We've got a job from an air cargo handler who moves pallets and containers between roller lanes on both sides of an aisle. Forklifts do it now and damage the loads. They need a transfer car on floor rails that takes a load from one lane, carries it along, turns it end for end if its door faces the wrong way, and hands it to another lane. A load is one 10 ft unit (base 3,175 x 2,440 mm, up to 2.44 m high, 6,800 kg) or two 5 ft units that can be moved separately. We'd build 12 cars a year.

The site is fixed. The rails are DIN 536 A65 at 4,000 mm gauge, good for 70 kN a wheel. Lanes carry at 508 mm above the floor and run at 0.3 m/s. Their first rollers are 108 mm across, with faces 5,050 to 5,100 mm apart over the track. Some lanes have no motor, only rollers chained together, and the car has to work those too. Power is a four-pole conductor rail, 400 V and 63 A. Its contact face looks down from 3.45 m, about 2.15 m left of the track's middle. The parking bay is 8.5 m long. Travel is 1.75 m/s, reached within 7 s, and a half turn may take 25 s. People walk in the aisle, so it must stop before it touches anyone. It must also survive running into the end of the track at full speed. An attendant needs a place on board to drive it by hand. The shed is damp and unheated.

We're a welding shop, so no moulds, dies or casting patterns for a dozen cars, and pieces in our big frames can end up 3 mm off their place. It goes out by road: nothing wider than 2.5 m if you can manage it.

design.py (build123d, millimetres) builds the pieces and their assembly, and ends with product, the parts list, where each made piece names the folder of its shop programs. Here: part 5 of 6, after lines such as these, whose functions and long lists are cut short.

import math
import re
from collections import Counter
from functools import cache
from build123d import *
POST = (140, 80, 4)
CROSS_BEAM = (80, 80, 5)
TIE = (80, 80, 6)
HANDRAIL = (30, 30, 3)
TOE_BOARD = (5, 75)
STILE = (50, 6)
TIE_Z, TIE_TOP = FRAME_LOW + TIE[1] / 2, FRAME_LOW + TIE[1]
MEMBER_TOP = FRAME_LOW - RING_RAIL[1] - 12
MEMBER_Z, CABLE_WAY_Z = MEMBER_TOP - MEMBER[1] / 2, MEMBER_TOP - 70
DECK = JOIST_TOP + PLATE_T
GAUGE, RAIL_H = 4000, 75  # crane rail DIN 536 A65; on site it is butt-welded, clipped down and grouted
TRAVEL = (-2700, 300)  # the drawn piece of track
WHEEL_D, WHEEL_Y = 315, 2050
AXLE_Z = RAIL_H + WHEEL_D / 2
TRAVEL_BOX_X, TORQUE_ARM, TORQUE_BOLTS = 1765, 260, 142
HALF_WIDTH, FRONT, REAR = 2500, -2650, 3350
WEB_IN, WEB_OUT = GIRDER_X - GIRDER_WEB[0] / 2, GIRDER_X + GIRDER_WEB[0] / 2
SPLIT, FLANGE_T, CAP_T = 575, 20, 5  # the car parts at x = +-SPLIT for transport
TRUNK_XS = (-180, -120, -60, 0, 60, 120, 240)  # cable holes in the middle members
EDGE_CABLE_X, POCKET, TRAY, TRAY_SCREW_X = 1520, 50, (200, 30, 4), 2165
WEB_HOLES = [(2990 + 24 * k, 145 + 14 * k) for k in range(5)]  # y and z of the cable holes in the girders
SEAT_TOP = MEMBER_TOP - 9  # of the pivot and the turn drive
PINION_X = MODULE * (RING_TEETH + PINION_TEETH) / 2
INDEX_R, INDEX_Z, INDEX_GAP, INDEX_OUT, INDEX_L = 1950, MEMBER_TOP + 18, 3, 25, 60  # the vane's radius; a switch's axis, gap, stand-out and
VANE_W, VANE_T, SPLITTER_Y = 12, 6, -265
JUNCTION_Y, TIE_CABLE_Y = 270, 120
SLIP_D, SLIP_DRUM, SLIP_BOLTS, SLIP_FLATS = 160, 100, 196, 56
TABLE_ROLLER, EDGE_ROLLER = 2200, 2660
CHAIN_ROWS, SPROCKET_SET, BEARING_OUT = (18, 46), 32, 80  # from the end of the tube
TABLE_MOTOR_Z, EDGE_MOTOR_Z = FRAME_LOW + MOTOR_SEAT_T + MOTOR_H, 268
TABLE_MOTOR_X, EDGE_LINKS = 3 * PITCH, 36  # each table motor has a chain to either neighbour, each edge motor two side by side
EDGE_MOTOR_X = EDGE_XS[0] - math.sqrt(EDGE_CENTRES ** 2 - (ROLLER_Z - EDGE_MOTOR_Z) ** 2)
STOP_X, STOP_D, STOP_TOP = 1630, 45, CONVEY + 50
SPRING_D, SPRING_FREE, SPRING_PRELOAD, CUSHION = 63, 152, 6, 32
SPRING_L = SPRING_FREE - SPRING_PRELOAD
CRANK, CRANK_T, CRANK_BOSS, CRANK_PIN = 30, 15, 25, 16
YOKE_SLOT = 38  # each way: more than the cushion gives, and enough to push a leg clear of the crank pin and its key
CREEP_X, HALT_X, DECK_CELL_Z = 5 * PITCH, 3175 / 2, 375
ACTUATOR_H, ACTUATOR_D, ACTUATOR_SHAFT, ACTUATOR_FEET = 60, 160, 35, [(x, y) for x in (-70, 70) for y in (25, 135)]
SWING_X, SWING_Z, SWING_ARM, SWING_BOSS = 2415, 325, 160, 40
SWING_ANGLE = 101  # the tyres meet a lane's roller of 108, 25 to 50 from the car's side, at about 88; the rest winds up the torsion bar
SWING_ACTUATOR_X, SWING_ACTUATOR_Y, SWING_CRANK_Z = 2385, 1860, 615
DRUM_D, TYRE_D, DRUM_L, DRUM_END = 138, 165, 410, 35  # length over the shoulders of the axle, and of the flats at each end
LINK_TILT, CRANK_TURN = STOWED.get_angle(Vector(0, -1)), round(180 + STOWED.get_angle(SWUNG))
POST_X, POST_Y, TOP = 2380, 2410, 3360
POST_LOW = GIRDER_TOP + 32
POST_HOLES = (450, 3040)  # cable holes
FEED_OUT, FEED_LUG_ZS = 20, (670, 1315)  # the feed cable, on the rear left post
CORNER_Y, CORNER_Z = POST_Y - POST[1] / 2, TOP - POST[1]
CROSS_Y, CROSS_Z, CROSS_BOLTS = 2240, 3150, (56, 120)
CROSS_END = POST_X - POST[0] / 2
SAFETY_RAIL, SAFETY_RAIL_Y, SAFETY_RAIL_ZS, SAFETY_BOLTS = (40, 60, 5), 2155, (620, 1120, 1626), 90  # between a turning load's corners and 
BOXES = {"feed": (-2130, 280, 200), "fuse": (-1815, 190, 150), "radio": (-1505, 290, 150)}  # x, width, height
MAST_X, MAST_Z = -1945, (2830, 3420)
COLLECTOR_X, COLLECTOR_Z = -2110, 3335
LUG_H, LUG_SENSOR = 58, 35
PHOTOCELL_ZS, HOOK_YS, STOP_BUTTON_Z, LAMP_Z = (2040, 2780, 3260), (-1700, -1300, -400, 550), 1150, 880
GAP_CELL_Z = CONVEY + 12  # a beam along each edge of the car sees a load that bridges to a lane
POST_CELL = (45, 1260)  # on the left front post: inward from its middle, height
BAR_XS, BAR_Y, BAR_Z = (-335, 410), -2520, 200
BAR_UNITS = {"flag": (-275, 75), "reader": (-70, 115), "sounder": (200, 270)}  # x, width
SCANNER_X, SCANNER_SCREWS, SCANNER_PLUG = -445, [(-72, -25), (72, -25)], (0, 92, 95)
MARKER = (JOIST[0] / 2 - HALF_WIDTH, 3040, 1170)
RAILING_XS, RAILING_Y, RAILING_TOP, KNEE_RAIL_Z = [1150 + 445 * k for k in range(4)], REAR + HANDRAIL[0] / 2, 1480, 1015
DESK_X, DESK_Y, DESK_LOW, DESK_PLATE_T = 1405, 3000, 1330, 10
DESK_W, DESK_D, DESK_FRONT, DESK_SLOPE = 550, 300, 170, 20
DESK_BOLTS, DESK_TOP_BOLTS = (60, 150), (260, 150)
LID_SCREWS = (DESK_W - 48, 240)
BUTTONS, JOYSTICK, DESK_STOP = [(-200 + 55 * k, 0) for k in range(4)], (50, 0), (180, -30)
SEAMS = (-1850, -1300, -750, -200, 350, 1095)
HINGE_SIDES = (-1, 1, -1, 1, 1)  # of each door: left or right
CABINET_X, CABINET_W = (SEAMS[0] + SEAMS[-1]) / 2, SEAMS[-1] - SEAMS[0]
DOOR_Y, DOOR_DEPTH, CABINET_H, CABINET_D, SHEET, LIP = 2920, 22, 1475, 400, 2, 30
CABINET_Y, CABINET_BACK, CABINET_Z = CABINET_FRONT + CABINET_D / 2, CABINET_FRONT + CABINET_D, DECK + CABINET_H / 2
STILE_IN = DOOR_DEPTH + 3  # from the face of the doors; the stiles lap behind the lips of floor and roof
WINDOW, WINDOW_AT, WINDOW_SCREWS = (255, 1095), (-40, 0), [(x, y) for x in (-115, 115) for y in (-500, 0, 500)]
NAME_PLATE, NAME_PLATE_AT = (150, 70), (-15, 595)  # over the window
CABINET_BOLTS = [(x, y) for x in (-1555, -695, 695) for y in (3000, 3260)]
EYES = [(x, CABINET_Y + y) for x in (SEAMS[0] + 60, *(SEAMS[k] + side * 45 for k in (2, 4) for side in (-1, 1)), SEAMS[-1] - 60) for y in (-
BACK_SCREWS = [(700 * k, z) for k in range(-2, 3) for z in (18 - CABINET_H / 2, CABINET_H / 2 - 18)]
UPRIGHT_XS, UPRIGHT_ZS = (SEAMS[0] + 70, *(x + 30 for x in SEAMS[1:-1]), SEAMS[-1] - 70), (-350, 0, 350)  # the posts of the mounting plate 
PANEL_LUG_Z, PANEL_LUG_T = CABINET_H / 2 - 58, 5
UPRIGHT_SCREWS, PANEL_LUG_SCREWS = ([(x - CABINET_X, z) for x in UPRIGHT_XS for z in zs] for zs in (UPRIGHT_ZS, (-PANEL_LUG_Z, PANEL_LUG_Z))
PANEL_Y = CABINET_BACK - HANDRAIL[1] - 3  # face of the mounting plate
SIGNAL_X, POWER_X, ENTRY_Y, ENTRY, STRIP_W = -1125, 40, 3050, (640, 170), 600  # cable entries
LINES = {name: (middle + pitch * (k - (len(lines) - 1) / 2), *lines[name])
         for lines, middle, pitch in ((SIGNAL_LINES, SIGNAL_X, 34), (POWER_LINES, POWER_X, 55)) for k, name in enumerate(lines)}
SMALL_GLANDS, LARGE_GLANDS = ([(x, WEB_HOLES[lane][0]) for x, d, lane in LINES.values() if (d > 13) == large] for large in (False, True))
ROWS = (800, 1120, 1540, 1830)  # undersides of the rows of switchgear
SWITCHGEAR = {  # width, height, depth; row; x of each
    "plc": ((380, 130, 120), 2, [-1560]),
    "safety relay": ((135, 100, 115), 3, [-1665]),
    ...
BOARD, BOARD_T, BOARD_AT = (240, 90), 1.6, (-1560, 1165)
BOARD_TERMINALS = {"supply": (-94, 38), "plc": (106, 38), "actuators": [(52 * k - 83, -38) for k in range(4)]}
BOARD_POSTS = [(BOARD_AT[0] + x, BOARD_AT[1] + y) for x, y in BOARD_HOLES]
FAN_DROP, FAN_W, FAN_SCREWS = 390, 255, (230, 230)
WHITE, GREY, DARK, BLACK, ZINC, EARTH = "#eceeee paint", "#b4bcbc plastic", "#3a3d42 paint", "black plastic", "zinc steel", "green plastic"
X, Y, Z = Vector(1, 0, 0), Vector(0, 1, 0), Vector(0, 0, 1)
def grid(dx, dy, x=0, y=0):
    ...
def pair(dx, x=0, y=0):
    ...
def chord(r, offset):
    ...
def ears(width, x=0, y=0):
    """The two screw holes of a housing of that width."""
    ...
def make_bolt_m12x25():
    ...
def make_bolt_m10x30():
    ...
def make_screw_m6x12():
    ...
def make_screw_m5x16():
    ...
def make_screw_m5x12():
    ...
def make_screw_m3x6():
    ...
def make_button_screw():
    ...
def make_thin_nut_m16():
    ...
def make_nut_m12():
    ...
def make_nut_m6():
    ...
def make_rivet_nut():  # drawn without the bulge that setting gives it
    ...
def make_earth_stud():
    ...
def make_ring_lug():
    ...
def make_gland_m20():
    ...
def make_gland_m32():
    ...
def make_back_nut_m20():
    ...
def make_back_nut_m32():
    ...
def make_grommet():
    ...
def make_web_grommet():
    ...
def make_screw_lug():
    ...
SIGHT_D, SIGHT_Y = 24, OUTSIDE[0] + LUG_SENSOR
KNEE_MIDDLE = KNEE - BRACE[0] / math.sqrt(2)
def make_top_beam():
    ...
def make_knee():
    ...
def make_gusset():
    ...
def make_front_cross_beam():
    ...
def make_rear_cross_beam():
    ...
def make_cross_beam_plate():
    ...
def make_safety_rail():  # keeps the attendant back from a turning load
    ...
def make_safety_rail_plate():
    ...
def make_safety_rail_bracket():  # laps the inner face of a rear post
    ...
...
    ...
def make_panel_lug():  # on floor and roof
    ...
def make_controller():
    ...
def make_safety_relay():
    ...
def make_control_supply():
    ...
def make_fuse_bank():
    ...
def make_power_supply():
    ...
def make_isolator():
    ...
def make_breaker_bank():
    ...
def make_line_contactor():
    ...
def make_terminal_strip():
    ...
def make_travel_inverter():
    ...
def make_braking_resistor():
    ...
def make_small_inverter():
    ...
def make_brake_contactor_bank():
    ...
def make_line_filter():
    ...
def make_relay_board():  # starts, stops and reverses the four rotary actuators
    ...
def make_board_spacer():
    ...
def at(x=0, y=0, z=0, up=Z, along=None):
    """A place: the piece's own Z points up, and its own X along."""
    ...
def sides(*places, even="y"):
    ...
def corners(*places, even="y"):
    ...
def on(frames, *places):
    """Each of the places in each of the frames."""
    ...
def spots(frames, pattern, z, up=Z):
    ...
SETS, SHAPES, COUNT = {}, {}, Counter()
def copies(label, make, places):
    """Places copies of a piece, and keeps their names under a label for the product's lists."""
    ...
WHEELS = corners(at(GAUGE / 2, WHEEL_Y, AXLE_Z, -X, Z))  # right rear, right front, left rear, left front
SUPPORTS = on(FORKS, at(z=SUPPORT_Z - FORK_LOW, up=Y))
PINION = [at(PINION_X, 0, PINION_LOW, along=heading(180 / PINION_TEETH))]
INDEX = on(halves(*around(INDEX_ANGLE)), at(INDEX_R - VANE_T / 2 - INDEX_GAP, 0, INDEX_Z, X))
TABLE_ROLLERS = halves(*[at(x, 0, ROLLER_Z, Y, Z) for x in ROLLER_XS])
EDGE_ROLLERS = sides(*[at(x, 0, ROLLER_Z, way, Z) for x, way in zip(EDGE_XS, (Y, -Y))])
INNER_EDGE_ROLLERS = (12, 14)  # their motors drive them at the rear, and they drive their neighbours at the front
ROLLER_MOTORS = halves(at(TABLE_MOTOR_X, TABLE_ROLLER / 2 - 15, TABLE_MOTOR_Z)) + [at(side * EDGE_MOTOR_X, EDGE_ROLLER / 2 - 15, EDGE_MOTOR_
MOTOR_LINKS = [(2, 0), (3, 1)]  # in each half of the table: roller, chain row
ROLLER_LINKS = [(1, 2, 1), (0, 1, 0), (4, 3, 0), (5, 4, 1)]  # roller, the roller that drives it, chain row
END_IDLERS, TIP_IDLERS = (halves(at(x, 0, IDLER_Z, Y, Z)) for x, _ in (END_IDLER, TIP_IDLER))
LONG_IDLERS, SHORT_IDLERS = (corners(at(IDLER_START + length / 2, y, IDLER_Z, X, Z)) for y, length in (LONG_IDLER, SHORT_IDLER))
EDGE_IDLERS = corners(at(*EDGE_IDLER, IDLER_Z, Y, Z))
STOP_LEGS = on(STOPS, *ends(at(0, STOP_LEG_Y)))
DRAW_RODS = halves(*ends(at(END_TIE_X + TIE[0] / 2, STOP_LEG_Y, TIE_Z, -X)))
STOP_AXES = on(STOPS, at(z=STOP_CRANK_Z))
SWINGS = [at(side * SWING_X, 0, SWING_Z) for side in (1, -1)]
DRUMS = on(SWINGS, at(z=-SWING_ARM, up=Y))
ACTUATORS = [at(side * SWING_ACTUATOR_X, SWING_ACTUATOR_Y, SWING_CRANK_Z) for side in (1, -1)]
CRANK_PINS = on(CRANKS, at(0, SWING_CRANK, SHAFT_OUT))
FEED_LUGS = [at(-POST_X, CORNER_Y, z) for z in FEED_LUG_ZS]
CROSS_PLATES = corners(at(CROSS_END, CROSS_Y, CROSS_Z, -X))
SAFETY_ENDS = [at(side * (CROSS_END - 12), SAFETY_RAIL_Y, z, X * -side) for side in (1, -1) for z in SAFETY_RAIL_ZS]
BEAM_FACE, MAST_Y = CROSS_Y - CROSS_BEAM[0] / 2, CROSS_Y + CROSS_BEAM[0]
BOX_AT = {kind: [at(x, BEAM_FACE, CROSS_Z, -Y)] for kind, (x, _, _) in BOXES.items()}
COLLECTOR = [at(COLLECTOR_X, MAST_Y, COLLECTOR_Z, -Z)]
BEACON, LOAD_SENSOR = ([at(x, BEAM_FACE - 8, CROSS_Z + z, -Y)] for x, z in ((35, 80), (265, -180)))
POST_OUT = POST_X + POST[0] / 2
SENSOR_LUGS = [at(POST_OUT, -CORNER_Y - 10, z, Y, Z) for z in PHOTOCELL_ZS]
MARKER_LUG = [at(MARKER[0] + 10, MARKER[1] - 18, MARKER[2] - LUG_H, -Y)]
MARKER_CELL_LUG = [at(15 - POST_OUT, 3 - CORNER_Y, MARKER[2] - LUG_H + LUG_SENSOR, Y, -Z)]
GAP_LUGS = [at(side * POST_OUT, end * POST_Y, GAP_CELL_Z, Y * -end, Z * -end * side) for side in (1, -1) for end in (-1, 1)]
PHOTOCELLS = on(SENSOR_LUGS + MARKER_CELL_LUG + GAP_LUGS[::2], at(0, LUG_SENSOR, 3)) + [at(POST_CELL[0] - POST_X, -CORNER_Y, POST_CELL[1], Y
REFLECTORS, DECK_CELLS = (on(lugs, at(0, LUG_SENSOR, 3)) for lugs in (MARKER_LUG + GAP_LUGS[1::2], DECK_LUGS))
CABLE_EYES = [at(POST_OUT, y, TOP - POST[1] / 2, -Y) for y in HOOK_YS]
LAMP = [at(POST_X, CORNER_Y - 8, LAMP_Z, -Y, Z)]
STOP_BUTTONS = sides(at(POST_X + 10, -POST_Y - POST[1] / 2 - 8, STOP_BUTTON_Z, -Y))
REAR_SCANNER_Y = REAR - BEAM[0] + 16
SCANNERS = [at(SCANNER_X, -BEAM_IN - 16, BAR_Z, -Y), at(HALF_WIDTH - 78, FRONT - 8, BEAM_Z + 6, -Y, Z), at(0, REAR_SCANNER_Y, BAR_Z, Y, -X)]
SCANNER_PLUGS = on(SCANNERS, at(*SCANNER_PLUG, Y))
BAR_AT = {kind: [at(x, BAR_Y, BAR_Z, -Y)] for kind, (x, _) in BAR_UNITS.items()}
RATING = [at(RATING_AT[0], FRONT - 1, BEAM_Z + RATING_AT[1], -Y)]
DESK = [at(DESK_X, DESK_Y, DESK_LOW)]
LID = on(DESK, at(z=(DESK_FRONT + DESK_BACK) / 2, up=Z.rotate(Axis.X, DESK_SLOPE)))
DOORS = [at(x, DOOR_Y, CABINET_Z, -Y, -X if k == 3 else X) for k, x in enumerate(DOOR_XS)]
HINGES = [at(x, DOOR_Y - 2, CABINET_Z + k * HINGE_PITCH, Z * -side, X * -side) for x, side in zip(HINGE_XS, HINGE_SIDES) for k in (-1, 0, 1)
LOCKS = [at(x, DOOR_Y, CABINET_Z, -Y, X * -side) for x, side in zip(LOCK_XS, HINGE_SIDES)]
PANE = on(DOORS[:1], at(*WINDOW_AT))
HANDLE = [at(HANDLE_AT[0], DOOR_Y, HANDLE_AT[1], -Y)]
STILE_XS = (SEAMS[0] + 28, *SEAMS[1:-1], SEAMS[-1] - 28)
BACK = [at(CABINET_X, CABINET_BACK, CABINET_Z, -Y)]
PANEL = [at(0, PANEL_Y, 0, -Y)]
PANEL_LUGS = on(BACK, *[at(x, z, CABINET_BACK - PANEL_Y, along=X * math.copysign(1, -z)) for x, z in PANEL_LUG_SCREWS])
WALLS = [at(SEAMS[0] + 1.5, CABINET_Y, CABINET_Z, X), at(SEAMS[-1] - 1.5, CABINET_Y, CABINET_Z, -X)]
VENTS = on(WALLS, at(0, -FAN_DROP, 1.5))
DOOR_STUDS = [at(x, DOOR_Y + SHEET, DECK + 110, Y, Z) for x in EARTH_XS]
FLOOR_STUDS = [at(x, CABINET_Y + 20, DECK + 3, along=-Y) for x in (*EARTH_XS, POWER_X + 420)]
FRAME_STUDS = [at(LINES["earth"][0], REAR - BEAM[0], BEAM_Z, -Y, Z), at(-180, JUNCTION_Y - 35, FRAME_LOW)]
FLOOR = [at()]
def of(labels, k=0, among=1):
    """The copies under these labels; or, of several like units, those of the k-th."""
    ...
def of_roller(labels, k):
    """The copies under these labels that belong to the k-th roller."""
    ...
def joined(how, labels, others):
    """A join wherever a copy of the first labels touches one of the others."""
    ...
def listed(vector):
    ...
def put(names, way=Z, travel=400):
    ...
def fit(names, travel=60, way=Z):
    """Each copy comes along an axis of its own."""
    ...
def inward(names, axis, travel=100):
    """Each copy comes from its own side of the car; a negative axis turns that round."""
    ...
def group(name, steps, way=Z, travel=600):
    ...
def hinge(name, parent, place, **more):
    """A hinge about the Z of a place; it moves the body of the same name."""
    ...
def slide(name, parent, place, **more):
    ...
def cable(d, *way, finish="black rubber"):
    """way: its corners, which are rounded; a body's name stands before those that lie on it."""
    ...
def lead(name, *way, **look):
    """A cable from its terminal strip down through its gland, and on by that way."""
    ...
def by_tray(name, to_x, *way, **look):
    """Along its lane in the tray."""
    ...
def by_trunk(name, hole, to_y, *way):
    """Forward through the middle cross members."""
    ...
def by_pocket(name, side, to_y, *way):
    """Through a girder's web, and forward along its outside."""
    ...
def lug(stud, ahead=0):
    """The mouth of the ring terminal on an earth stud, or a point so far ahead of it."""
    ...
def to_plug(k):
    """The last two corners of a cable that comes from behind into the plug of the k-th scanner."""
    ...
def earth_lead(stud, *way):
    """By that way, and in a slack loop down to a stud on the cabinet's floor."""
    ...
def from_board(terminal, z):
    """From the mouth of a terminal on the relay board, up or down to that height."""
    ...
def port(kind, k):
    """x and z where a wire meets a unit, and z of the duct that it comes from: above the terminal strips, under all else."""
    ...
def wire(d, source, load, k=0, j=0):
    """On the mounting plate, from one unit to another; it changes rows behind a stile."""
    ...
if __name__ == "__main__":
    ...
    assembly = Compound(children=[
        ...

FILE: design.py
        *copies("top beams", make_top_beam, sides(at(POST_X, 0, TOP - POST[1] / 2, along=Y))),  # Top beam
        *copies("knees", make_knee, corners(at(POST_X, CORNER_Y - KNEE_MIDDLE / 2, CORNER_Z - KNEE_MIDDLE / 2, X, Y - Z), even="z")),  # Knee
        *copies("gussets", make_gusset, corners(at(CROSS_END + 6, CORNER_Y, CORNER_Z, X), even="z")),  # Gusset
        *copies("cross beams", make_rear_cross_beam, [at(0, CROSS_Y, CROSS_Z, -Y)]),  # Rear cross beam
        *copies("cross beams", make_front_cross_beam, [at(0, -CROSS_Y, CROSS_Z)]),  # Front cross beam
        *copies("cross plates", make_cross_beam_plate, on(CROSS_PLATES[::2] + CROSS_PLATES[1::2], at(z=6))),  # Cross beam plate
        *copies("cross bolts", make_bolt_m12x25, spots(CROSS_PLATES, grid(*CROSS_BOLTS), 12)),  # Bolt M12x25
        *copies("safety rails", make_safety_rail, [at(0, SAFETY_RAIL_Y, z) for z in SAFETY_RAIL_ZS]),  # Safety rail
        *copies("safety rail plates", make_safety_rail_plate, on(SAFETY_ENDS, at(z=6))),  # Safety rail plate
        *copies("safety rail brackets", make_safety_rail_bracket, on(SAFETY_ENDS, at(z=-6))),  # Safety rail bracket
        *copies("safety rail bolts", make_bolt_m12x25, spots(SAFETY_ENDS, pair(SAFETY_BOLTS), 12)),  # Bolt M12x25
        *copies("mast", make_collector_mast, [at(MAST_X, MAST_Y, 0, X, Z)]),  # Collector mast
        *copies("mast arm", make_collector_arm, [at(0, MAST_Y, COLLECTOR_Z + CROSS_BEAM[1] / 2, -Z)]),  # Collector arm
        *copies("mast caps", make_mast_cap, on([at(MAST_X, MAST_Y, MAST_Z[0], -Z), at(MAST_X, MAST_Y, MAST_Z[1]), COLLECTOR[0] * at(-90, 0, -CROSS_BEAM[1] / 2, -X)], at(z=CAP_T / 2))),  # Mast cap
        *copies("beacon bracket", make_beacon_bracket, [at(0, BEAM_FACE - 4, CROSS_Z, -Y)]),  # Beacon bracket
        *copies("post lugs", make_sensor_lug, SENSOR_LUGS),  # Sensor lug
        *copies("marker lug", make_sensor_lug, MARKER_LUG),  # Sensor lug
        *copies("marker cell lug", make_sensor_lug, MARKER_CELL_LUG),  # Sensor lug
        *copies("gap lugs", make_sensor_lug, GAP_LUGS),  # Sensor lug
        *copies("lamp pad", make_lamp_pad, on(LAMP, at(z=-4))),  # Lamp pad
        *copies("grab handle", make_grab_handle, [at(POST_X + 40, POST_Y + POST[1] / 2, 900, -X, Z)]),  # Grab handle
        *copies("post lugs", make_cable_eye, CABLE_EYES),  # Cable eye
        *copies("feed grommets", make_web_grommet, on(CABLE_EYES, at(22))),  # Web grommet

        *copies("feed lugs", make_cable_lug, FEED_LUGS),  # Cable lug
        *copies("feed grommets", make_grommet, on(FEED_LUGS, at(0, -FEED_OUT))),  # Grommet
        *copies("button pads", make_button_pad, on(STOP_BUTTONS, at(z=-4))),  # Button pad
        *copies("scanner plates", make_scanner_plate, on(SCANNERS, at(z=-4))),  # Scanner plate
        *copies("sensor bar", make_sensor_bar, [at(0, BAR_Y + 5, BAR_Z, -Y)]),  # Sensor bar
        *copies("bar hangers", make_bar_hanger, sides(at(185, BAR_Y + 15, 0, Y, Z))),  # Bar hanger
        *copies("collector", make_collector, COLLECTOR),  # Collector
        *copies("fittings", make_feed_box, BOX_AT["feed"]),  # Feed box
        *copies("fittings", make_fuse_box, BOX_AT["fuse"]),  # Fuse box
        *copies("fittings", make_radio, BOX_AT["radio"]),  # Radio
        *copies("fittings", make_beacon, BEACON),  # Beacon
        *copies("fittings", make_load_sensor, LOAD_SENSOR),  # Load sensor
        *copies("fittings", make_photocell, PHOTOCELLS),  # Photocell
        *copies("fittings", make_reflector, REFLECTORS),  # Reflector
        *copies("fittings", make_signal_lamp, LAMP),  # Signal lamp
        *copies("fittings", make_flag_switch, BAR_AT["flag"]),  # Flag switch
        *copies("fittings", make_code_reader, BAR_AT["reader"]),  # Code reader
        *copies("fittings", make_sounder, BAR_AT["sounder"]),  # Sounder
        *copies("fittings", make_rating_plate, RATING),  # Rating plate
        *copies("stop boxes", make_stop_box, STOP_BUTTONS),  # Stop box
        *copies("mushrooms", make_stop_mushroom, STOP_BUTTONS),  # Stop mushroom
        *copies("scanners", make_scanner, SCANNERS),  # Scanner
        *copies("scanner windows", make_scanner_window, on(SCANNERS, at(z=90, up=Y))),  # Scanner window
        *copies("scanner plugs", make_scanner_plug, SCANNER_PLUGS),  # Scanner plug
        *copies("fitting screws", make_screw_m5x12, spots(COLLECTOR, ears(130), 5) + spots(BEACON + LOAD_SENSOR, ears(100), 5)),  # Screw M5x12
        *copies("fitting screws", make_screw_m5x12, [s for kind, place in BOX_AT.items() for s in spots(place, ears(BOXES[kind][1]), 5)]),  # Screw M5x12
        *copies("fitting screws", make_screw_m5x12, [s for kind, place in BAR_AT.items() for s in spots(place, ears(BAR_UNITS[kind][1]), 5)]),  # Screw M5x12
        *copies("fitting screws", make_screw_m5x12, spots(PHOTOCELLS + REFLECTORS, ears(50), 5) + spots(LAMP, ears(230), 5)),  # Screw M5x12
        *copies("fitting screws", make_screw_m5x12, spots(STOP_BUTTONS, ears(72), 5) + spots(SCANNERS, SCANNER_SCREWS, 5) + spots(RATING, pair(90), 1)),  # Screw M5x12
        *copies("marker post", make_marker_post, [at(*MARKER[:2], 0, X, Z)]),  # Marker post
        *copies("marker cap", make_rail_cap, [at(*MARKER[:2], MARKER[2] + 1.5)]),  # Rail cap
        *copies("toe boards", make_toe_board, [at(x, REAR + 8, DECK + TOE_BOARD[1] / 2) for x in RAILING_XS[:-1]]),  # Toe board
        *copies("railing posts", make_railing_post, [at(x, RAILING_Y, 0, X, Z) for x in RAILING_XS]),  # Railing post
        *copies("hand rail", make_hand_rail, [at(0, RAILING_Y, RAILING_TOP - HANDRAIL[1] / 2)]),  # Hand rail
        *copies("rail caps", make_rail_cap, [at(RAILING_XS[k] + side * 16.5, RAILING_Y, RAILING_TOP - HANDRAIL[1] / 2, X * side) for k, side in ((0, -1), (-1, 1))]),  # Rail cap
        *copies("knee rails", make_knee_rail, [at(x, RAILING_Y, KNEE_RAIL_Z) for x in RAILING_XS[:-1]]),  # Knee rail
        *copies("desk foot", make_desk_foot, [at(DESK_X, DESK_Y, DECK + DESK_PLATE_T / 2)]),  # Desk foot
        *copies("desk column", make_desk_column, [at(DESK_X, DESK_Y, 0, X, Z)]),  # Desk column
        *copies("desk bracket", make_desk_bracket, on(DESK, at(z=-DESK_PLATE_T / 2))),  # Desk bracket
        *copies("desk grommets", make_web_grommet, [at(DESK_X, DESK_Y, DECK + DESK_PLATE_T / 2, -Z), at(DESK_X, DESK_Y, DESK_LOW - DESK_PLATE_T / 2)]),  # Web grommet
        *copies("desk body", make_desk_body, DESK),  # Desk body
        *copies("desk sides", make_desk_side, on(DESK, at(DESK_W / 2 - 2, up=X), at(2 - DESK_W / 2, up=X))),  # Desk side
        *copies("desk lugs", make_screw_lug, spots(LID, grid(*LID_SCREWS), -5)),  # Screw lug
        *copies("desk screws", make_button_screw, spots(DESK, grid(*DESK_TOP_BOLTS), SHEET)),  # Button screw
        *copies("desk lid", make_desk_lid, on(LID, at(z=1.5))),  # Desk lid
        *copies("lid screws", make_screw_m6x12, spots(LID, grid(*LID_SCREWS), 3)),  # Screw M6x12
        *copies("controls", make_push_button, spots(LID, BUTTONS, 3)),  # Push button
        *copies("controls", make_joystick, spots(LID, [JOYSTICK], 3)),  # Joystick
        *copies("controls", make_desk_stop, spots(LID, [DESK_STOP], 3)),  # Desk stop
        *copies("ring nuts", make_ring_nut, spots(LID, [*BUTTONS, JOYSTICK, DESK_STOP], 0, -Z)),  # Ring nut
        *copies("desk bolts", make_bolt_m10x30, spots(FLOOR, grid(*DESK_BOLTS, DESK_X, DESK_Y), DECK + DESK_PLATE_T)),  # Bolt M10x30
        *copies("cabinet bolts", make_bolt_m10x30, spots(FLOOR, CABINET_BOLTS, DECK + 3)),  # Bolt M10x30
        *copies("cabinet floor", make_cabinet_floor, [at(CABINET_X, CABINET_Y, DECK)]),  # Cabinet floor
        *copies("cabinet roof", make_cabinet_roof, [at(CABINET_X, CABINET_Y, DECK + CABINET_H)]),  # Cabinet roof
        *copies("cabinet walls", make_side_wall, WALLS),  # Side wall
        *copies("glands", make_gland_m20, spots(FLOOR, SMALL_GLANDS, DECK + 3)),  # Gland M20
        *copies("glands", make_gland_m32, spots(FLOOR, LARGE_GLANDS, DECK + 3)),  # Gland M32
        *copies("gland nuts", make_back_nut_m20, spots(FLOOR, SMALL_GLANDS, DECK, -Z)),  # Back nut M20
        *copies("gland nuts", make_back_nut_m32, spots(FLOOR, LARGE_GLANDS, DECK, -Z)),  # Back nut M32
        *copies("door studs", make_earth_stud, DOOR_STUDS),  # Earth stud
        *copies("door earth lugs", make_ring_lug, on(DOOR_STUDS, at(z=2))),  # Ring lug
        *copies("door earth nuts", make_nut_m6, on(DOOR_STUDS, at(z=4))),  # Nut M6
        *copies("floor studs", make_earth_stud, FLOOR_STUDS),  # Earth stud
        *copies("floor earth lugs", make_ring_lug, on(FLOOR_STUDS, at(z=2))),  # Ring lug
        *copies("floor earth nuts", make_nut_m6, on(FLOOR_STUDS, at(z=4))),  # Nut M6
        *copies("chassis studs", make_earth_stud, FRAME_STUDS[:1]),  # Earth stud
        *copies("chassis earth lugs", make_ring_lug, on(FRAME_STUDS[:1], at(z=2))),  # Ring lug
        *copies("chassis earth nuts", make_nut_m6, on(FRAME_STUDS[:1], at(z=4))),  # Nut M6
        *copies("table studs", make_earth_stud, FRAME_STUDS[1:]),  # Earth stud
        *copies("table earth lugs", make_ring_lug, on(FRAME_STUDS[1:], at(z=2))),  # Ring lug
        *copies("table earth nuts", make_nut_m6, on(FRAME_STUDS[1:], at(z=4))),  # Nut M6
        *copies("stiles", make_stile, [at(x, DOOR_Y + STILE_IN + STILE[1] / 2, CABINET_Z, Y, Z) for x in STILE_XS]),  # Stile
        *copies("eyes", make_eye_bolt, spots(FLOOR, EYES, DECK + CABINET_H)),  # Eye bolt
        *copies("eye plates", make_eye_plate, spots(FLOOR, EYES, DECK + CABINET_H - 6, -Z)),  # Eye plate
        *copies("eye nuts", make_nut_m12, spots(FLOOR, EYES, DECK + CABINET_H - 9, -Z)),  # Nut M12
        *copies("doors", make_window_door, DOORS[:1]),  # Window door
        *copies("doors", make_switch_door, DOORS[1:2]),  # Switch door
        *copies("doors", make_plain_door, DOORS[2:4]),  # Plain door
        *copies("doors", make_wide_door, DOORS[4:]),  # Wide door
        *copies("hinge bases", make_hinge_base, HINGES),  # Hinge base
        *copies("hinge leaves", make_hinge_leaf, HINGES),  # Hinge leaf
        *copies("locks", make_lock_body, LOCKS),  # Lock body
        *copies("lock cams", make_lock_cam, LOCKS),  # Lock cam
        *copies("lock nuts", make_thin_nut_m16, LOCKS),  # Thin nut M16
        *copies("pane", make_window_pane, on(PANE, at(z=2))),  # Window pane
        *copies("name plate", make_name_plate, on(DOORS[:1], at(*NAME_PLATE_AT, 1))),  # Name plate
        *copies("window frame", make_window_frame, on(PANE, at(z=8))),  # Window frame
        *copies("window screws", make_screw_m5x12, spots(PANE, WINDOW_SCREWS, -SHEET, -Z)),  # Screw M5x12
        *copies("handle", make_isolator_handle, HANDLE),  # Isolator handle
        *copies("handle screws", make_screw_m5x12, spots(HANDLE, pair(48), -SHEET, -Z)),  # Screw M5x12
        *copies("vents", make_fan, VENTS[:1]),  # Fan
        *copies("vents", make_outlet_filter, VENTS[1:]),  # Outlet filter
        *copies("vent screws", make_screw_m5x12, spots(VENTS, grid(*FAN_SCREWS), -3, -Z)),  # Screw M5x12
        *copies("back wall", make_back_wall, on(BACK, at(z=-SHEET / 2))),  # Back wall
        *copies("lip nuts", make_rivet_nut, spots(BACK, BACK_SCREWS, 0, -Z)),  # Rivet nut
        *copies("back screws", make_screw_m5x16, spots(BACK, BACK_SCREWS, -SHEET, -Z)),  # Screw M5x16
        *copies("back screws", make_screw_m6x12, spots(BACK, UPRIGHT_SCREWS, -SHEET, -Z)),  # Screw M6x12
        *copies("panel posts", make_panel_post, on(BACK, *[at(x - CABINET_X, 0, HANDRAIL[1] / 2, along=Y) for x in UPRIGHT_XS])),  # Panel post
        *copies("panel lugs", make_panel_lug, on(PANEL_LUGS, at(z=PANEL_LUG_T / 2))),  # Panel lug
        *copies("panel lug screws", make_screw_m6x12, on(PANEL_LUGS, at(z=PANEL_LUG_T))),  # Screw M6x12
        *copies("panel", make_mounting_plate, [at(CABINET_X, PANEL_Y + 1.5, CABINET_Z, -Y)]),  # Mounting plate
        *copies("panel screws", make_screw_m6x12, spots(BACK, UPRIGHT_SCREWS, CABINET_BACK - PANEL_Y)),  # Screw M6x12
        *copies("switchgear", make_controller, spots(PANEL, gear_places("plc"), 0)),  # Controller
        *copies("switchgear", make_safety_relay, spots(PANEL, gear_places("safety relay"), 0)),  # Safety relay
        *copies("switchgear", make_power_supply, spots(PANEL, gear_places("power supply"), 0)),  # Power supply
        *copies("switchgear", make_control_supply, spots(PANEL, gear_places("control supply"), 0)),  # Control supply
        *copies("switchgear", make_fuse_bank, spots(PANEL, gear_places("fuses"), 0)),  # Fuse bank
        *copies("switchgear", make_isolator, spots(PANEL, gear_places("isolator"), 0)),  # Isolator
        *copies("switchgear", make_breaker_bank, spots(PANEL, gear_places("breakers"), 0)),  # Breaker bank
        *copies("switchgear", make_line_contactor, spots(PANEL, gear_places("contactors"), 0)),  # Line contactor
        *copies("switchgear", make_terminal_strip, spots(PANEL, gear_places("terminals"), 0)),  # Terminal strip
        *copies("switchgear", make_travel_inverter, spots(PANEL, gear_places("travel inverters"), 0)),  # Travel inverter
        *copies("switchgear", make_braking_resistor, spots(PANEL, gear_places("resistors"), 0)),  # Braking resistor
        *copies("switchgear", make_small_inverter, spots(PANEL, gear_places("inverters"), 0)),  # Small inverter
        *copies("switchgear", make_brake_contactor_bank, spots(PANEL, gear_places("brake contactors"), 0)),  # Brake contactor bank
        *copies("switchgear", make_line_filter, spots(PANEL, gear_places("filter"), 0)),  # Line filter
        *copies("panel nuts", make_rivet_nut, spots(PANEL, PANEL_SCREWS, 0)),  # Rivet nut
        *copies("switchgear screws", make_screw_m5x16, spots(PANEL, PANEL_SCREWS, 5)),  # Screw M5x16
        *copies("board spacers", make_board_spacer, spots(PANEL, BOARD_POSTS, 0)),  # Board spacer
        *copies("board", make_relay_board, spots(PANEL, [BOARD_AT], 10)),  # Relay board
        *copies("board screws", make_screw_m3x6, spots(PANEL, BOARD_POSTS, 10 + BOARD_T)),  # Screw M3x6
    ])

    HANDS = ("right", "left")
    wheel_names = [f"{hand} {end} wheel" for hand in HANDS for end in ("rear", "front")]
    roller_names = [f"{hand} roller {k + 1}" for hand in HANDS for k in range(6)] + [f"{hand} edge roller {k + 1}" for hand in HANDS for k in range(2)]
    motor_names = [f"{hand} {deck} drive" for deck in ("roller", "edge") for hand in HANDS]
    # For each chain from a motor: roller, motor. For each between rollers: roller, the roller that drives it, and that one's sprocket
    motor_links = [(6 * half + k, half) for half in range(2) for k, _ in MOTOR_LINKS] + [(k, 2 + half) for half, k in enumerate(INNER_EDGE_ROLLERS) for _ in CHAIN_ROWS]
    roller_links = [(n + k, n + by, n + by) for n in (0, 6) for k, by, _ in ROLLER_LINKS] + [(k + 1, k, 16 + half) for half, k in enumerate(INNER_EDGE_ROLLERS)]
    idler_places = END_IDLERS + LONG_IDLERS + SHORT_IDLERS + TIP_IDLERS + EDGE_IDLERS
    table_frame = "side beams, inner beams, long ties, end ties, short ties"
    cushion_names = [f"{hand} stop cushion {k + 1}" for hand in HANDS for k in range(2)]

    moving = {
        "turntable": of(table_frame + ", hub plate, gear lugs, motor seats, stop seats, ring rails, rims, ribs, rim lugs, table posts, hub, pivot bush, hub bolts, "
                        "ring gear, gear bolts, table box, table box screws, segment plates, end plates, table plate screws, side guides, guide bolts, guide nuts, treads, tread screws, "
                        "table chains, table motor chains, table spindles, stop shelves, stop springs, bearing rails, tie grommets, table studs, table earth lugs, table earth nuts, "
                        "motor hangers, hanger bolts, segment edgings, end edgings, rotor, driver post, driver, driver screws, deck lugs, deck cells, deck cell screws, "
                        "stop actuators, stop screws, stop pillows, stop bolts, end bearers, vane")
        + of("roller motors, motor screws", 0, 2) + [name for k in range(12) for name in of("pillows, pillow bolts", k, 16)],
        "turn pinion": of("turn output, pinion, pinion washer, pinion lock, pinion bolt"),
        **{name: of("wheels, wheel inners, hub clips", k, 4)
           + of("drive shafts, drive keys, gearbox keys, shaft washers, shaft locks, shaft bolts, travel outputs", k // 2, 2) * (k % 2 == 0) for k, name in enumerate(wheel_names)},
        **{f"support wheel {k + 1}": of("support wheels, support outers, circlips", k, 8) for k in range(8)},
        **{name: of_roller("tubes, discs, drive stubs, plain stubs, sprocket keys, sprockets, sprocket screws, inserts, set screws", k) for k, name in enumerate(roller_names)},
        **{name: of("motor shafts, motor sprockets, motor sprocket screws", k, 4) for k, name in enumerate(motor_names)},
        **{f"idler {k + 1}": of("idlers", k, 16) for k in range(16)},
        **{f"{hand} stop crank": of("stop hubs, stop shafts, stop inserts, stop set screws, stop cranks, stop dowels, yoke pins", k, 2) for k, hand in enumerate(HANDS)},
        **{f"{hand} swing crank": of("actuator shafts, cranks, crank dowels, crank pins", k, 2) for k, hand in enumerate(HANDS)},
        **{name: of("stop blocks, stop guides, draw rods, stroke sleeves, spring plates, spring bolts", k, 4) for k, name in enumerate(cushion_names)},
        **{f"{hand} load stop": of("stop bars, stop pins, stop legs, yokes", k, 2) for k, hand in enumerate(HANDS)},
        **{f"{hand} swing": of("swing shafts, swing arms, free arms, arm tubes, keepers, swing levers, arm screws, lever screws, swing inserts, swing set screws, lever pins, "
                               "drum axles, drum shims", k, 2) for k, hand in enumerate(HANDS)},
        **{f"{hand} swing link": of("links, link bushes", k, 2) for k, hand in enumerate(HANDS)},
        **{f"{hand} friction drive": of("drums, tyres", k, 2) for k, hand in enumerate(HANDS)},
        **{f"door {k + 1}": of("doors, hinge leaves, locks, lock nuts, door studs, door earth lugs, door earth nuts", k, 5) + more
           for k, more in enumerate((of("pane, window frame, window screws, name plate"), of("handle, handle screws"), [], [], []))},
        **{f"lock {k + 1}": of("lock cams", k, 5) for k in range(5)},
    }
    track = of("rails, end stop bases, end stop posts, end stop caps, strike plates")
    taken = {*track, *(name for names in moving.values() for name in names)}

    joints = [  # the buffers' rods, the buttons, the joystick, the isolator's handle and the fan move too, inside their units
        {"name": "travel", "type": "slide", "on": "track", "moves": "chassis", "at": [GAUGE / 2, 0, RAIL_H], "axis": [0, 1, 0], "range": TRAVEL, "lifts_off": True},
        hinge("turntable", "chassis", at(z=TIE_Z), range=[-180, 180]),
        hinge("turn pinion", "chassis", PINION[0]),
        *[hinge(name, "chassis", at(*place.position, -X)) for name, place in zip(wheel_names, WHEELS)],
        *[hinge(f"support wheel {k + 1}", "chassis", place) for k, place in enumerate(SUPPORTS)],
        *[hinge(name, "chassis" if "edge" in name else "turntable", at(*place.position, Y))
          for name, place in zip(motor_names + roller_names, ROLLER_MOTORS + TABLE_ROLLERS + EDGE_ROLLERS)],
        *[hinge(f"idler {k + 1}", "turntable" if k < 12 else "chassis", place) for k, place in enumerate(idler_places)],
        *[slide(name, "turntable", place * at(up=-Z), range=[0, CUSHION]) for name, place in zip(cushion_names, DRAW_RODS)],
        *[joint for k, (hand, out) in enumerate(zip(HANDS, (-Y, Y))) for joint in (
            hinge(f"{hand} stop crank", "turntable", at(*STOP_AXES[k].position, out), range=[0, 180]),
            slide(f"{hand} load stop", cushion_names[2 * k], STOP_LEGS[2 * k] * at(z=TIE_TOP), range=[-2 * CRANK, 0]),
            hinge(f"{hand} swing crank", "chassis", at(*ACTUATORS[k].position, out), range=[0, CRANK_TURN]),
            hinge(f"{hand} swing link", f"{hand} swing crank", CRANK_PINS[k]),
            hinge(f"{hand} swing", "chassis", at(*SWINGS[k].position, out), range=[0, SWING_ANGLE]),
            hinge(f"{hand} friction drive", f"{hand} swing", DRUMS[k]))],
        *[hinge(f"door {k + 1}", "chassis", at(x, DOOR_Y - 2, CABINET_Z, Z * side), range=[0, 90], after={f"lock {k + 1}": 90})
          for k, (x, side) in enumerate(zip(HINGE_XS, HINGE_SIDES))],
        *[hinge(f"lock {k + 1}", f"door {k + 1}", place, range=[0, 90], holds_by=of("locks, lock cams", k, 5)) for k, place in enumerate(LOCKS)],
    ]

    # Welds are MAG fillets, but for the butt welds of rim, ring rail and edgings, the plug welds of rollers and stops and the arc-welded earth studs.
    # Screws in tapped holes, and set screws, go in with thread-locking fluid, which is not listed
    joins = [
        *joined("weld", "end stop posts", "end stop bases, end stop caps, strike plates"),
        *joined("weld", "deck bearers, mast, mast arm, marker post, hand rail", "bearer caps, gap caps, mast caps, marker cap, rail caps"),
        *joined("weld", "webs", "lower flanges, upper flanges, buffer plates, shelves"),
        *joined("weld", "lower flanges", "buffer plates"),
        *joined("weld", "member caps", "lower flanges, upper flanges, outer members"),
        *joined("weld", "seat gussets, shelf ribs", "support seats, outer members, shelves, webs, upper flanges"),
        *joined("weld", "inner stiffeners, outer stiffeners", "webs, lower flanges, upper flanges"),
        *joined("weld", "upper flanges", "buffer plates, outer beams, edge bearers, pedestals, lane walls, edge posts, post pads, fascia brackets"),
        *joined("weld", "outer members", "tapped flanges, support seats, drive seats, props, torque lugs, braces, lane walls, skirts, outer kerbs, index brackets"),
        *joined("weld", "middle members", "member flanges, pivot seat"),
        *joined("weld", "outer beams", "outer flanges, beam caps, legs, braces, doublers, joists, deck bearers, scanner plates, railing posts"),
        *joined("weld", "middle beams", "inner flanges, joists, deck bearers, scanner plates, bar hangers, chassis studs"),
        *joined("weld", "joists", "lane walls, outer kerbs, middle kerbs, gap caps, deck pads, marker post"),
        *joined("weld", "edge bearers", "edge posts"),
        *joined("weld", "legs, braces, props, doublers, pedestals, skirts, bar hangers", "leg caps, brace caps, carriers, pedestal plates, skirt lugs, sensor bar"),
        *joined("weld", "lane walls, decks", "lane lugs, deck tabs"),
        *joined("weld", "edge plates, segment plates, end plates", "pit edgings, segment edgings, end edgings, edge ribs, end bearers, left covers, right covers"),
        *joined("weld", "edge plates, edge ribs", "idler hangers, long hangers"),
        *joined("weld", "swing arms, free arms", "arm tubes"),
        *joined("weld", "fork bases", "fork cheeks"),
        *joined("weld", "torque arms", "torque eyes"),
        *joined("weld", table_frame, table_frame + ", hub plate, gear lugs, motor hangers, ribs, table posts, deck lugs, stop shelves, vane"),
        *joined("weld", "side beams, inner beams", "ring rails, rims"),
        *joined("weld", "bearing rails", "side beams, table posts"),
        *joined("weld", "hub plate", "table studs, driver post"),
        *joined("weld", "ribs", "rims, ring rails, stop seats"),
        *joined("weld", "rims", "rims, rim lugs"),
        *joined("weld", "ring rails", "ring rails"),
        *joined("weld", "discs", "tubes, drive stubs, plain stubs"),
        *joined("weld", "stop bars", "stop pins, stop legs, yokes"),
        *joined("weld", "stop blocks", "draw rods"),
        *joined("weld", "posts", "feet, post caps, top beams, knees, gussets, post lugs, gap lugs, marker cell lug, feed lugs, button pads, lamp pad, grab handle, safety rail brackets"),
        *joined("weld", "step cheeks", "outer beams, boarding steps"),
        *joined("weld", "top beams", "knees, gussets, post lugs"),
        *joined("weld", "knees", "gussets"),
        *joined("weld", "cross beams, mast arm, safety rails", "cross plates, mast, beacon bracket, safety rail plates"),
        *joined("weld", "marker post, railing posts, desk column", "marker lug, deck bearers, toe boards, hand rail, knee rails, desk foot, desk bracket"),
        *joined("weld", "desk sides", "desk body, desk lugs"),
        *joined("weld", "cabinet floor, cabinet roof", "cabinet walls, stiles, floor studs, panel lugs"),
        *joined("weld", "stiles", "cabinet walls, hinge bases"),
        *joined("weld", "doors", "hinge leaves, door studs"),
        *joined("press", "drive shafts, drive stubs", "drive keys, gearbox keys, sprocket keys"),
        *joined("press", "torque eyes, support wheels, hub, links, stop blocks", "torque bushes, support outers, pivot bush, link bushes, stop guides"),
        *joined("press", "crank dowels, stop dowels", "cranks, actuator shafts, stop cranks, stop shafts, stop hubs"),
        *joined("press", "wheel outers", "wheel blocks"),
        *joined("press", "wheel inners", "wheels"),
        *joined("crimp", "lip nuts, panel nuts", "cabinet floor, cabinet roof, panel"),
        *joined("snap", "circlips, block clips, hub clips", "support wheels, wheel blocks, wheels"),
        *joined("glue", "name plate", "doors"),
        *joined("rests", "table spindles, edge spindles", "ribs, idler hangers, long hangers"),
    ]

    # Supply rails
    #   400 V, three phases and earth, 63 A: conductor rail, collector, feed box, terminals, isolator, filter, first breaker bank.
    #   400 V for the drives: from there through two line contactors in series to the second bank, with a breaker for each inverter, the brakes and the power supply.
    #   24 V, 40 A for the drives: the power supply, so it is dead when the contactors are open. A fuse for each rotary actuator (16 or 25 A) and the relay board (3 A).
    #   24 V, 20 A for control: the control supply, ahead of the contactors. Fuses of 2 or 4 A for PLC, safety relay, coils, fan, scanners and each group of sensors.
    #   Earth: from the terminals to a stud on the cabinet and one on the chassis; a lead to each door; a way of the slip ring to the table; a core in each motor cable.
    # Loads, their drivers and their cables
    #   Travel motors, 2 x 11 A (17 A peak): a 7.5 kW inverter and a braking resistor each; 4 x 4 mm2 with a brake pair (d 16), and an encoder cable (d 8).
    #   Turn motor, 2.6 A: inverter 1; 4 x 1.5 mm2 with a brake pair (d 12), and a cable for its absolute encoder (d 8).
    #   Table roller motors, 2 x 2.6 A: inverters 2 and 3, which hold them to 185 N m; d 12 to the slip ring, from its rotor to the table's box, and on from there.
    #   Edge roller motors, 2 x 2.6 A: inverters 4 and 5 (d 12). Drum motors, 2 x 2 A: inverters 6 and 7 (d 9). Each inverter guards its motor against overload.
    #   The PLC's bus and both channels of safe torque off run from inverter to inverter, through all nine.
    #   The seven brakes: a contactor each, switched by the PLC and fed behind the line contactors.
    #   Rotary actuators, 2 x 12.5 A for the stops and 2 x 21 A for the swings, one of each at a time (d 12). Each runs only while the relay board signals one of its
    #   ends, and its worm holds it where it stops; its limit switches answer in the same cable.
    # Safety and interlocks
    #   The safety relay reads the three stop buttons and the safe outputs of the three scanners, which watch the track ahead and behind, on two channels each.
    #   It drops both line contactors and every inverter's torque: all drives lose their supply, and every brake closes.
    #   The car travels and the table turns only with both load stops up, both friction drives in, and the beams along both edges clear.
    #   Loads pass on and off with the table at 0 or 180 degrees, where the vane under its rim stands before one index switch or the other.
    TRUNK_Z, FEED_Y, SENSOR_X = WEB_HOLES[4][1], CORNER_Y - FEED_OUT, POST_OUT + LUG_SENSOR
    inverters = [(kind, k) for kind in ("travel inverters", "inverters") for k in range(len(SWITCHGEAR[kind][2]))]
    cables = [
        # the feed down the rear left post, and the overhead signals inside it
        cable(16, (COLLECTOR_X, MAST_Y - 35, COLLECTOR_Z - 35), (COLLECTOR_X, BEAM_FACE - 60, COLLECTOR_Z - 35), (COLLECTOR_X, BEAM_FACE - 60, CROSS_Z + 45)),
        by_tray("feed", -2117, (-2117, FEED_Y, WEB_HOLES[3][1]), (-2117, FEED_Y, POST_HOLES[0]), (-POST_X, FEED_Y, POST_HOLES[0]), (-POST_X, FEED_Y, 2450),
                (14 - CROSS_END, FEED_Y, 2650), (14 - CROSS_END, FEED_Y, 2880), (BOXES["feed"][0], BEAM_FACE - 60, 2880), (BOXES["feed"][0], BEAM_FACE - 60, CROSS_Z - 155),
                finish="#77797c plastic"),
        by_tray("overhead", -2108, (-2108, POST_Y, TRUNK_Z), (-2108, POST_Y, POST_HOLES[0]), (-POST_X, POST_Y, POST_HOLES[0]), (-POST_X, POST_Y, POST_HOLES[1]),
                (BOXES["fuse"][0], POST_Y, POST_HOLES[1]), (BOXES["fuse"][0], BEAM_FACE - 50, POST_HOLES[1]), (BOXES["fuse"][0], BEAM_FACE - 50, CROSS_Z - 75)),
        cable(6, (-1720, BEAM_FACE - 50, CROSS_Z - 40), (-1650, BEAM_FACE - 50, CROSS_Z - 40)),
        *[cable(6, (x, BEAM_FACE, CROSS_Z + 46), (x, y, CROSS_Z + 46), *way) for x, y, way in (
            (-1760, CROSS_Y - 15, [(-90, CROSS_Y - 15, CROSS_Z + 46), (-90, BEAM_FACE - 22, CROSS_Z + 64), (-15, BEAM_FACE - 22, CROSS_Z + 64)]),
            (-1790, CROSS_Y, [(310, CROSS_Y, CROSS_Z + 46), (310, BEAM_FACE - 45, CROSS_Z + 46), (290, BEAM_FACE - 45, CROSS_Z - 115)]),
            (-1820, CROSS_Y + 15, [(CROSS_END - 40, CROSS_Y + 15, CROSS_Z + 46), (CROSS_END - 40, CROSS_Y + 15, TOP + 22), (POST_OUT + 22, CROSS_Y + 15, TOP + 22),
                                   (POST_OUT + 22, CROSS_Y + 15, TOP - 40), (POST_OUT + 22, 120 - CORNER_Y, TOP - 40), (SENSOR_X, 30 - CORNER_Y, TOP - 40),
                                   (SENSOR_X, 30 - CORNER_Y, PHOTOCELL_ZS[2] + 25)]))],
        *[cable(6, (SENSOR_X, 30 - CORNER_Y, high - 25), (SENSOR_X, 30 - CORNER_Y, high - 70), (POST_OUT + 5, -POST_Y, high - 170), (POST_OUT + 5, -POST_Y, low + 170),
                (SENSOR_X, 15 - CORNER_Y, low + 70), (SENSOR_X, 15 - CORNER_Y, low + 25)) for low, high in zip((GAP_CELL_Z, *PHOTOCELL_ZS), PHOTOCELL_ZS)],
        cable(6, (-POST_X - 46, -2480, STOP_BUTTON_Z - 22), (-POST_OUT - 5, -2480, STOP_BUTTON_Z - 22), (-POST_OUT - 5, -POST_Y, STOP_BUTTON_Z - 120),
              (-POST_OUT - 5, -POST_Y, GAP_CELL_Z + 170), (-SENSOR_X, -CORNER_Y, GAP_CELL_Z + 70), (-SENSOR_X, -CORNER_Y, GAP_CELL_Z + 25)),
        cable(6, (-POST_X - 10, -2480, STOP_BUTTON_Z + 36), (-POST_X - 10, -2480, 1220), (15 - SENSOR_X, -2480, 1220), (15 - SENSOR_X, 35 - CORNER_Y, 1220),
              (15 - SENSOR_X, 35 - CORNER_Y, MARKER[2] + 2)),
        cable(6, (30 - SENSOR_X, 35 - CORNER_Y, STOP_BUTTON_Z), *[(POST_CELL[0] - POST_X, 35 - CORNER_Y, z) for z in (STOP_BUTTON_Z, POST_CELL[1] - 25)]),

        # each side: travel motor and encoder, edge motor, drum motor, swing actuator, stop button
        *[c for s, hand in zip((1, -1), HANDS) for c in (
            by_tray(f"{hand} travel", s * 1590, (s * 1590, WHEEL_Y + 310, WEB_HOLES[2][1]), (s * 1590, WHEEL_Y + 310, AXLE_Z + 125),
                    (s * (TRAVEL_BOX_X - 70), WHEEL_Y + 310, AXLE_Z + 125)),
            by_tray(f"{hand} encoder", s * TRAVEL_BOX_X, (s * TRAVEL_BOX_X, WHEEL_Y + 760, TRUNK_Z)),
            by_tray(f"{hand} edge", s * EDGE_CABLE_X, (s * EDGE_CABLE_X, 900, TRUNK_Z), (s * EDGE_MOTOR_X + 92, 760, EDGE_MOTOR_Z - 38),
                    (s * EDGE_MOTOR_X + 92, EDGE_ROLLER / 2 - 315, EDGE_MOTOR_Z - 38)),
            by_pocket(f"{hand} drum", s, 270, (s * (WEB_OUT + POCKET), 270, SWING_Z - 40), f"{hand} swing", (s * SWING_X, 270, SWING_Z - 40),
                      (s * SWING_X, 270, SWING_Z - SWING_ARM), (s * SWING_X, DRUM_L / 2 + DRUM_END, SWING_Z - SWING_ARM)),
            by_pocket(f"{hand} swing", s, 2190, (s * SWING_ACTUATOR_X, 2090, WEB_HOLES[1][1]), (s * SWING_ACTUATOR_X, 2090, SWING_CRANK_Z),
                      (s * SWING_ACTUATOR_X, SWING_ACTUATOR_Y + ACTUATOR_D, SWING_CRANK_Z)),
            by_pocket(f"{hand} stop", s, -1780, (s * 2360, -1850, WEB_HOLES[2][1]), (s * 2360, -1850, POST_LOW + 40), (s * (CROSS_END - 6), -2300, POST_LOW + 40),
                      (s * (CROSS_END - 6), -2458, POST_LOW + 40), (s * (CROSS_END - 6), -2458, STOP_BUTTON_Z - 125), (s * (POST_X + 25), -2480, STOP_BUTTON_Z - 90),
                      (s * (POST_X + 25), -2480, STOP_BUTTON_Z - 36)))],
        # corner and rear scanner, lamp, desk
        by_pocket("corner scanner", 1, -1700, (2475, -1800, WEB_HOLES[3][1]), (2475, FRONT - 38, WEB_HOLES[3][1]), (2475, FRONT - 38, 335),
                  (2304, FRONT - 38, 335), *to_plug(1)),
        by_tray("rear scanner", -170, (-170, WEB_HOLES[3][0], 318), (-170, REAR_SCANNER_Y + 30, 318), *to_plug(2)),
        by_tray("lamp", 2275, (2275, 2560, TRUNK_Z), (HALF_WIDTH, 2475, TRUNK_Z), (HALF_WIDTH, 2475, GAP_CELL_Z + 80), (POST_OUT + 25, CORNER_Y - 25, LAMP_Z - 180),
                (POST_X, CORNER_Y - 25, LAMP_Z - 180), (POST_X, CORNER_Y - 25, LAMP_Z - 115)),
        by_tray("desk", 1200, (DESK_X, DESK_Y, WEB_HOLES[0][1]), (DESK_X, DESK_Y, DESK_LOW + 80), (LID[0] * Pos(*JOYSTICK, -37)).position),
        *[cable(4, *[(LID[0] * Pos(*place, z)).position for place, z in ((control, -40), (control, -75), (JOYSTICK, -75), (JOYSTICK, -40))]) for control in (*BUTTONS, DESK_STOP)],
        # under the front beam: scanner, flag switch, code reader, sounder
        by_trunk("scanner", 0, -2300, (-320, -2420, 318), (-320, -2536, 318), *to_plug(0)),
        by_trunk("flag", 0, -2250, (BAR_UNITS["flag"][0], -2400, 320), (BAR_UNITS["flag"][0], BAR_Y - 45, 320), (BAR_UNITS["flag"][0], BAR_Y - 45, BAR_Z + 70)),
        by_trunk("reader", 1, -2250, (-45, -2400, 325), (-45, BAR_Y - 45, 325), (-45, BAR_Y - 45, BAR_Z + 85)),
        by_trunk("sounder", 5, -2250, (TRUNK_XS[5], -2400, BAR_Z + 50), (TRUNK_XS[5], BAR_Y, BAR_Z + 50)),
        # turn motor, its encoder, index switches
        by_trunk("turn", 6, 200, (PINION_X + 225, 200, TRUNK_Z), (PINION_X + 225, 65, TRUNK_Z)),
        by_trunk("turn encoder", 5, 240, (PINION_X + 560, 240, TRUNK_Z), (PINION_X + 560, -60, TRUNK_Z), (PINION_X + 500, -60, TRUNK_Z)),
        by_trunk("index", 1, 0, (-240, -120, TRUNK_Z), (-240, -120, SEAT_TOP + 12), (0, -170, SEAT_TOP + 12), (0, SPLITTER_Y + 20, SEAT_TOP + 12)),
        *[cable(5, (s * 20, SPLITTER_Y, SEAT_TOP + 18), (s * 280, SPLITTER_Y, SEAT_TOP + 18), (s * 280, SPLITTER_Y, MEMBER_Z), *[(280, -SPLITTER_Y, MEMBER_Z)] * (s > 0),
                (s * 1760, -s * SPLITTER_Y, MEMBER_Z), (s * 1760, -s * SPLITTER_Y, MEMBER_TOP + 3),
                *[(place * Pos(0, y, -INDEX_L - z)).position for y, z in ((MEMBER_TOP + 3 - INDEX_Z, 45), (0, 0))]) for s, place in zip((1, -1), INDEX)],
        *[by_trunk(name, 3 + k, chord(SLIP_D / 2, TRUNK_XS[3 + k])) for k, name in enumerate(("left rollers", "load stops", "right rollers"), -1)],
        *[cable(12, "turntable", (16 * k, 0, SEAT_TOP - 20), (16 * k, 0, 478), (40 * k, JUNCTION_Y, 478), (40 * k, JUNCTION_Y, TIE_TOP)) for k in (-1, 0, 1)],
        # on each half of the table: roller motor, stop actuator
        *[c for s in (1, -1) for c in (
            cable(12, "turntable", (s * 70, JUNCTION_Y + 35, TIE_Z - 3), (s * 165, JUNCTION_Y + 35, TIE_Z - 3), (s * 165, s * TIE_CABLE_Y, TIE_Z - 3),
                  *[(s * (TABLE_MOTOR_X + 90), s * y, z) for y, z in ((TIE_CABLE_Y, TIE_Z - 3), (420, TABLE_MOTOR_Z), (660, TABLE_MOTOR_Z), (730, TABLE_MOTOR_Z - 38),
                                                                      (TABLE_ROLLER / 2 - 315, TABLE_MOTOR_Z - 38))]),
            cable(9, "turntable", (s * 70, JUNCTION_Y - 35, TIE_Z), (s * 140, JUNCTION_Y - 35, TIE_Z),
                  *[(s * x, s * y, TIE_Z) for x, y in ((140, -TIE_CABLE_Y), (STOP_X - 45, -TIE_CABLE_Y), (STOP_X - 45, -40))]),
            cable(6, "turntable", (s * 70, JUNCTION_Y, TIE_Z + 6), (s * 185, JUNCTION_Y, TIE_Z + 6), (s * 185, s * TIE_CABLE_Y, TIE_Z + 6),
                  (s * (CREEP_X - 85), s * TIE_CABLE_Y, TIE_Z + 6),
                  *[(s * x, s * y, TIE_TOP + 6) for x, y in ((CREEP_X - 85, 460), (CREEP_X - 85, SIGHT_Y), (CREEP_X - 25, SIGHT_Y))]),
            cable(6, "turntable", *[(s * x, s * (SIGHT_Y + 10), TIE_TOP) for x in (CREEP_X + 25, HALT_X - 25)]))],
        # earth leads, green and yellow: chassis, table, cabinet, doors
        lead("earth", (LINES["earth"][0], WEB_HOLES[4][0], lug(FRAME_STUDS[0], 50).Z), lug(FRAME_STUDS[0], 50), lug(FRAME_STUDS[0]), finish=EARTH),
        cable(4, "turntable", lug(FRAME_STUDS[1], 86), lug(FRAME_STUDS[1]), finish=EARTH),
        earth_lead(FLOOR_STUDS[-1], *[(POWER_X + STRIP_W / 2 - 10, PANEL_Y - 25, ROWS[0] - drop) for drop in (0, 50)]),
        *[earth_lead(floor_stud, f"door {k + 1}", lug(stud), lug(stud, 55)) for k, (stud, floor_stud) in enumerate(zip(DOOR_STUDS, FLOOR_STUDS))],
        # in the cabinet
        wire(14, "terminals", "isolator", 1), wire(14, "isolator", "filter"), wire(14, "filter", "breakers"), wire(14, "breakers", "contactors"),
        wire(14, "contactors", "contactors", 0, 1), wire(14, "contactors", "breakers", 1, 1), wire(8, "breakers", "brake contactors", 1),
        *[wire(10, "breakers", kind, 1, k) for kind, k in inverters],
        *[wire(10, kind, "terminals", k, 1) for kind, k in (*inverters, ("brake contactors", 0))],
        *[wire(8, "travel inverters", "resistors", k, k) for k in range(2)],
        wire(8, "breakers", "power supply", 1), wire(14, "power supply", "fuses", 0, 1), wire(14, "fuses", "terminals", 1),
        wire(8, "breakers", "control supply"), wire(8, "control supply", "fuses"), *[wire(6, "fuses", kind) for kind in ("plc", "safety relay", "terminals")],
        *[wire(6, "safety relay", kind, 0, k) for kind, k in (("contactors", 0), ("contactors", 1), ("terminals", 0), ("plc", 0), inverters[0])],
        *[wire(8, "plc", kind) for kind in ("terminals", "travel inverters", "brake contactors")],
        *[wire(8, source, load, k, j) for (source, k), (load, j) in zip(inverters, inverters[1:])],
        cable(8, *from_board(BOARD_TERMINALS["plc"], ROWS[2])),
        cable(6, *from_board(BOARD_TERMINALS["supply"], ROWS[2] - 100), (SEAMS[3], PANEL_Y - 17, ROWS[2] - 100), (SEAMS[3], PANEL_Y - 17, ROWS[3] - 100),
              *[(port("fuses", 1)[0], PANEL_Y - 17, ROWS[3] - drop) for drop in (100, 0)]),
        *[cable(6, *from_board(terminal, ROWS[0] + 10 * k), (SIGNAL_X - STRIP_W / 2, PANEL_Y - 17, ROWS[0] + 10 * k)) for k, terminal in enumerate(BOARD_TERMINALS["actuators"], 1)],
        cable(5, *[(x, y, ROWS[0] + 52) for x, y in ((SEAMS[0] + 40, CABINET_Y + FAN_W / 2), (SEAMS[0] + 40, PANEL_Y - 12), (SIGNAL_X - STRIP_W / 2, PANEL_Y - 12))]),
    ]

    def wheel_set(k):
        steps, out = put(of("wheel blocks, wheels", k, 4)) + fit(of("wheel outers, wheel inners", k, 4)) + fit(of("block clips, hub clips", k, 4)), X if k < 2 else -X
        if k % 2 == 0:
            own = lambda labels: of(labels, k // 2, 2)
            steps += (group(f"drive shaft {k + 1}", put(own("drive shafts")) + put(own("drive keys, gearbox keys")), -out, 250)
                      + put(own("travel motors, travel outputs"), -out) + fit(own("shaft washers")) + fit(own("shaft locks")) + fit(own("shaft bolts"))
                      + group(f"torque arm {k + 1}", put(own("torque arms")) + fit(own("torque eyes")) + fit(own("torque bushes")), -out, 400) + fit(own("arm bolts")))
        return group(wheel_names[k], steps, -Z)

    def support(k):
        own = lambda labels: of(labels, k, 8)
        wheel = put(own("support wheels")) + fit(own("support outers, support inners")) + fit(own("circlips")) + fit(own("spacers"))
        return group(f"support {k + 1}", put(own("fork bases")) + put(own("fork cheeks")) + group(f"support wheel {k + 1}", wheel)
                     + put(own("axle shims")) + fit(own("support axles"), 120) + fit(own("support nuts")))

    def roller_motor(k):
        own = lambda labels: of(labels, k, 4)
        return group(motor_names[k], put(own("roller motors, motor shafts")) + fit(own("motor sprockets")) + fit(own("motor sprocket screws"))) + fit(own("motor screws"), 200)

    def roller(k):
        own, steps = lambda labels: of_roller(labels, k), put(of_roller("tubes", k))
        for end, way in (("rear", Y), ("front", -Y)):
            here = lambda labels: [name for name in own(labels) if SHAPES[name].position.dot(way) > 0]
            steps += group(f"{roller_names[k]} {end} end", put(here("drive stubs, plain stubs")) + fit(here("discs"), 150), way, 150)
        steps += put(own("sprocket keys")) + fit(own("sprockets"), 150) + fit(own("sprocket screws")) + fit(own("pillows, inserts"))
        return group(roller_names[k], steps) + fit(own("pillow bolts, set screws"), 100)

    def top_plates(k):
        own = lambda labels: of(labels, k, 2)
        segment = put(own("segment plates")) + put(own("segment edgings")) + put(own("side guides")) + fit(own("guide bolts")) + fit(own("guide nuts"))
        edge = put(own("edge plates")) + put(own("pit edgings, left covers, right covers")) + put(own("edge ribs"), -Z) + put(own("idler hangers, long hangers"), -Z)
        end = put(own("end plates")) + put(own("end edgings")) + put(own("end bearers"), -Z)
        return group(f"end plate {k + 1}", end) + group(f"segment {k + 1}", segment) + group(f"{HANDS[k]} edge plate", edge)

    def cushion(k):
        own, out = lambda labels: of(labels, k, 4), X if k < 2 else -X
        block = put(own("stop blocks")) + fit(own("draw rods")) + put(own("stop guides"))
        return (group(cushion_names[k], block, [out * (TIE[0] + SPRING_L + 5), 300 * Z])
                + fit(own("stroke sleeves"), SPRING_FREE) + fit(own("stop springs"), SPRING_FREE) + fit(own("spring plates")) + fit(own("spring bolts")))

    def load_stop(k):
        own = lambda labels: of(labels, k, 2)
        bar = put(own("stop bars")) + put(own("stop pins")) + put(own("stop legs, yokes"), -Z)
        steps = (put(own("stop actuators, stop hubs")) + put(own("stop shafts"), Y, 600) + inward(own("stop pillows, stop inserts"), Y) + fit(own("stop cranks"))
                 + fit(own("stop dowels, stop set screws")) + group(f"{HANDS[k]} stop bar", bar)
                 + [{**step, "aside": dict.fromkeys(moving[f"{HANDS[k]} load stop"], listed(YOKE_SLOT * X))} for step in fit(own("yoke pins"), 40)])
        return group(f"{HANDS[k]} load stop", steps) + fit(own("stop screws, stop bolts"), 200)
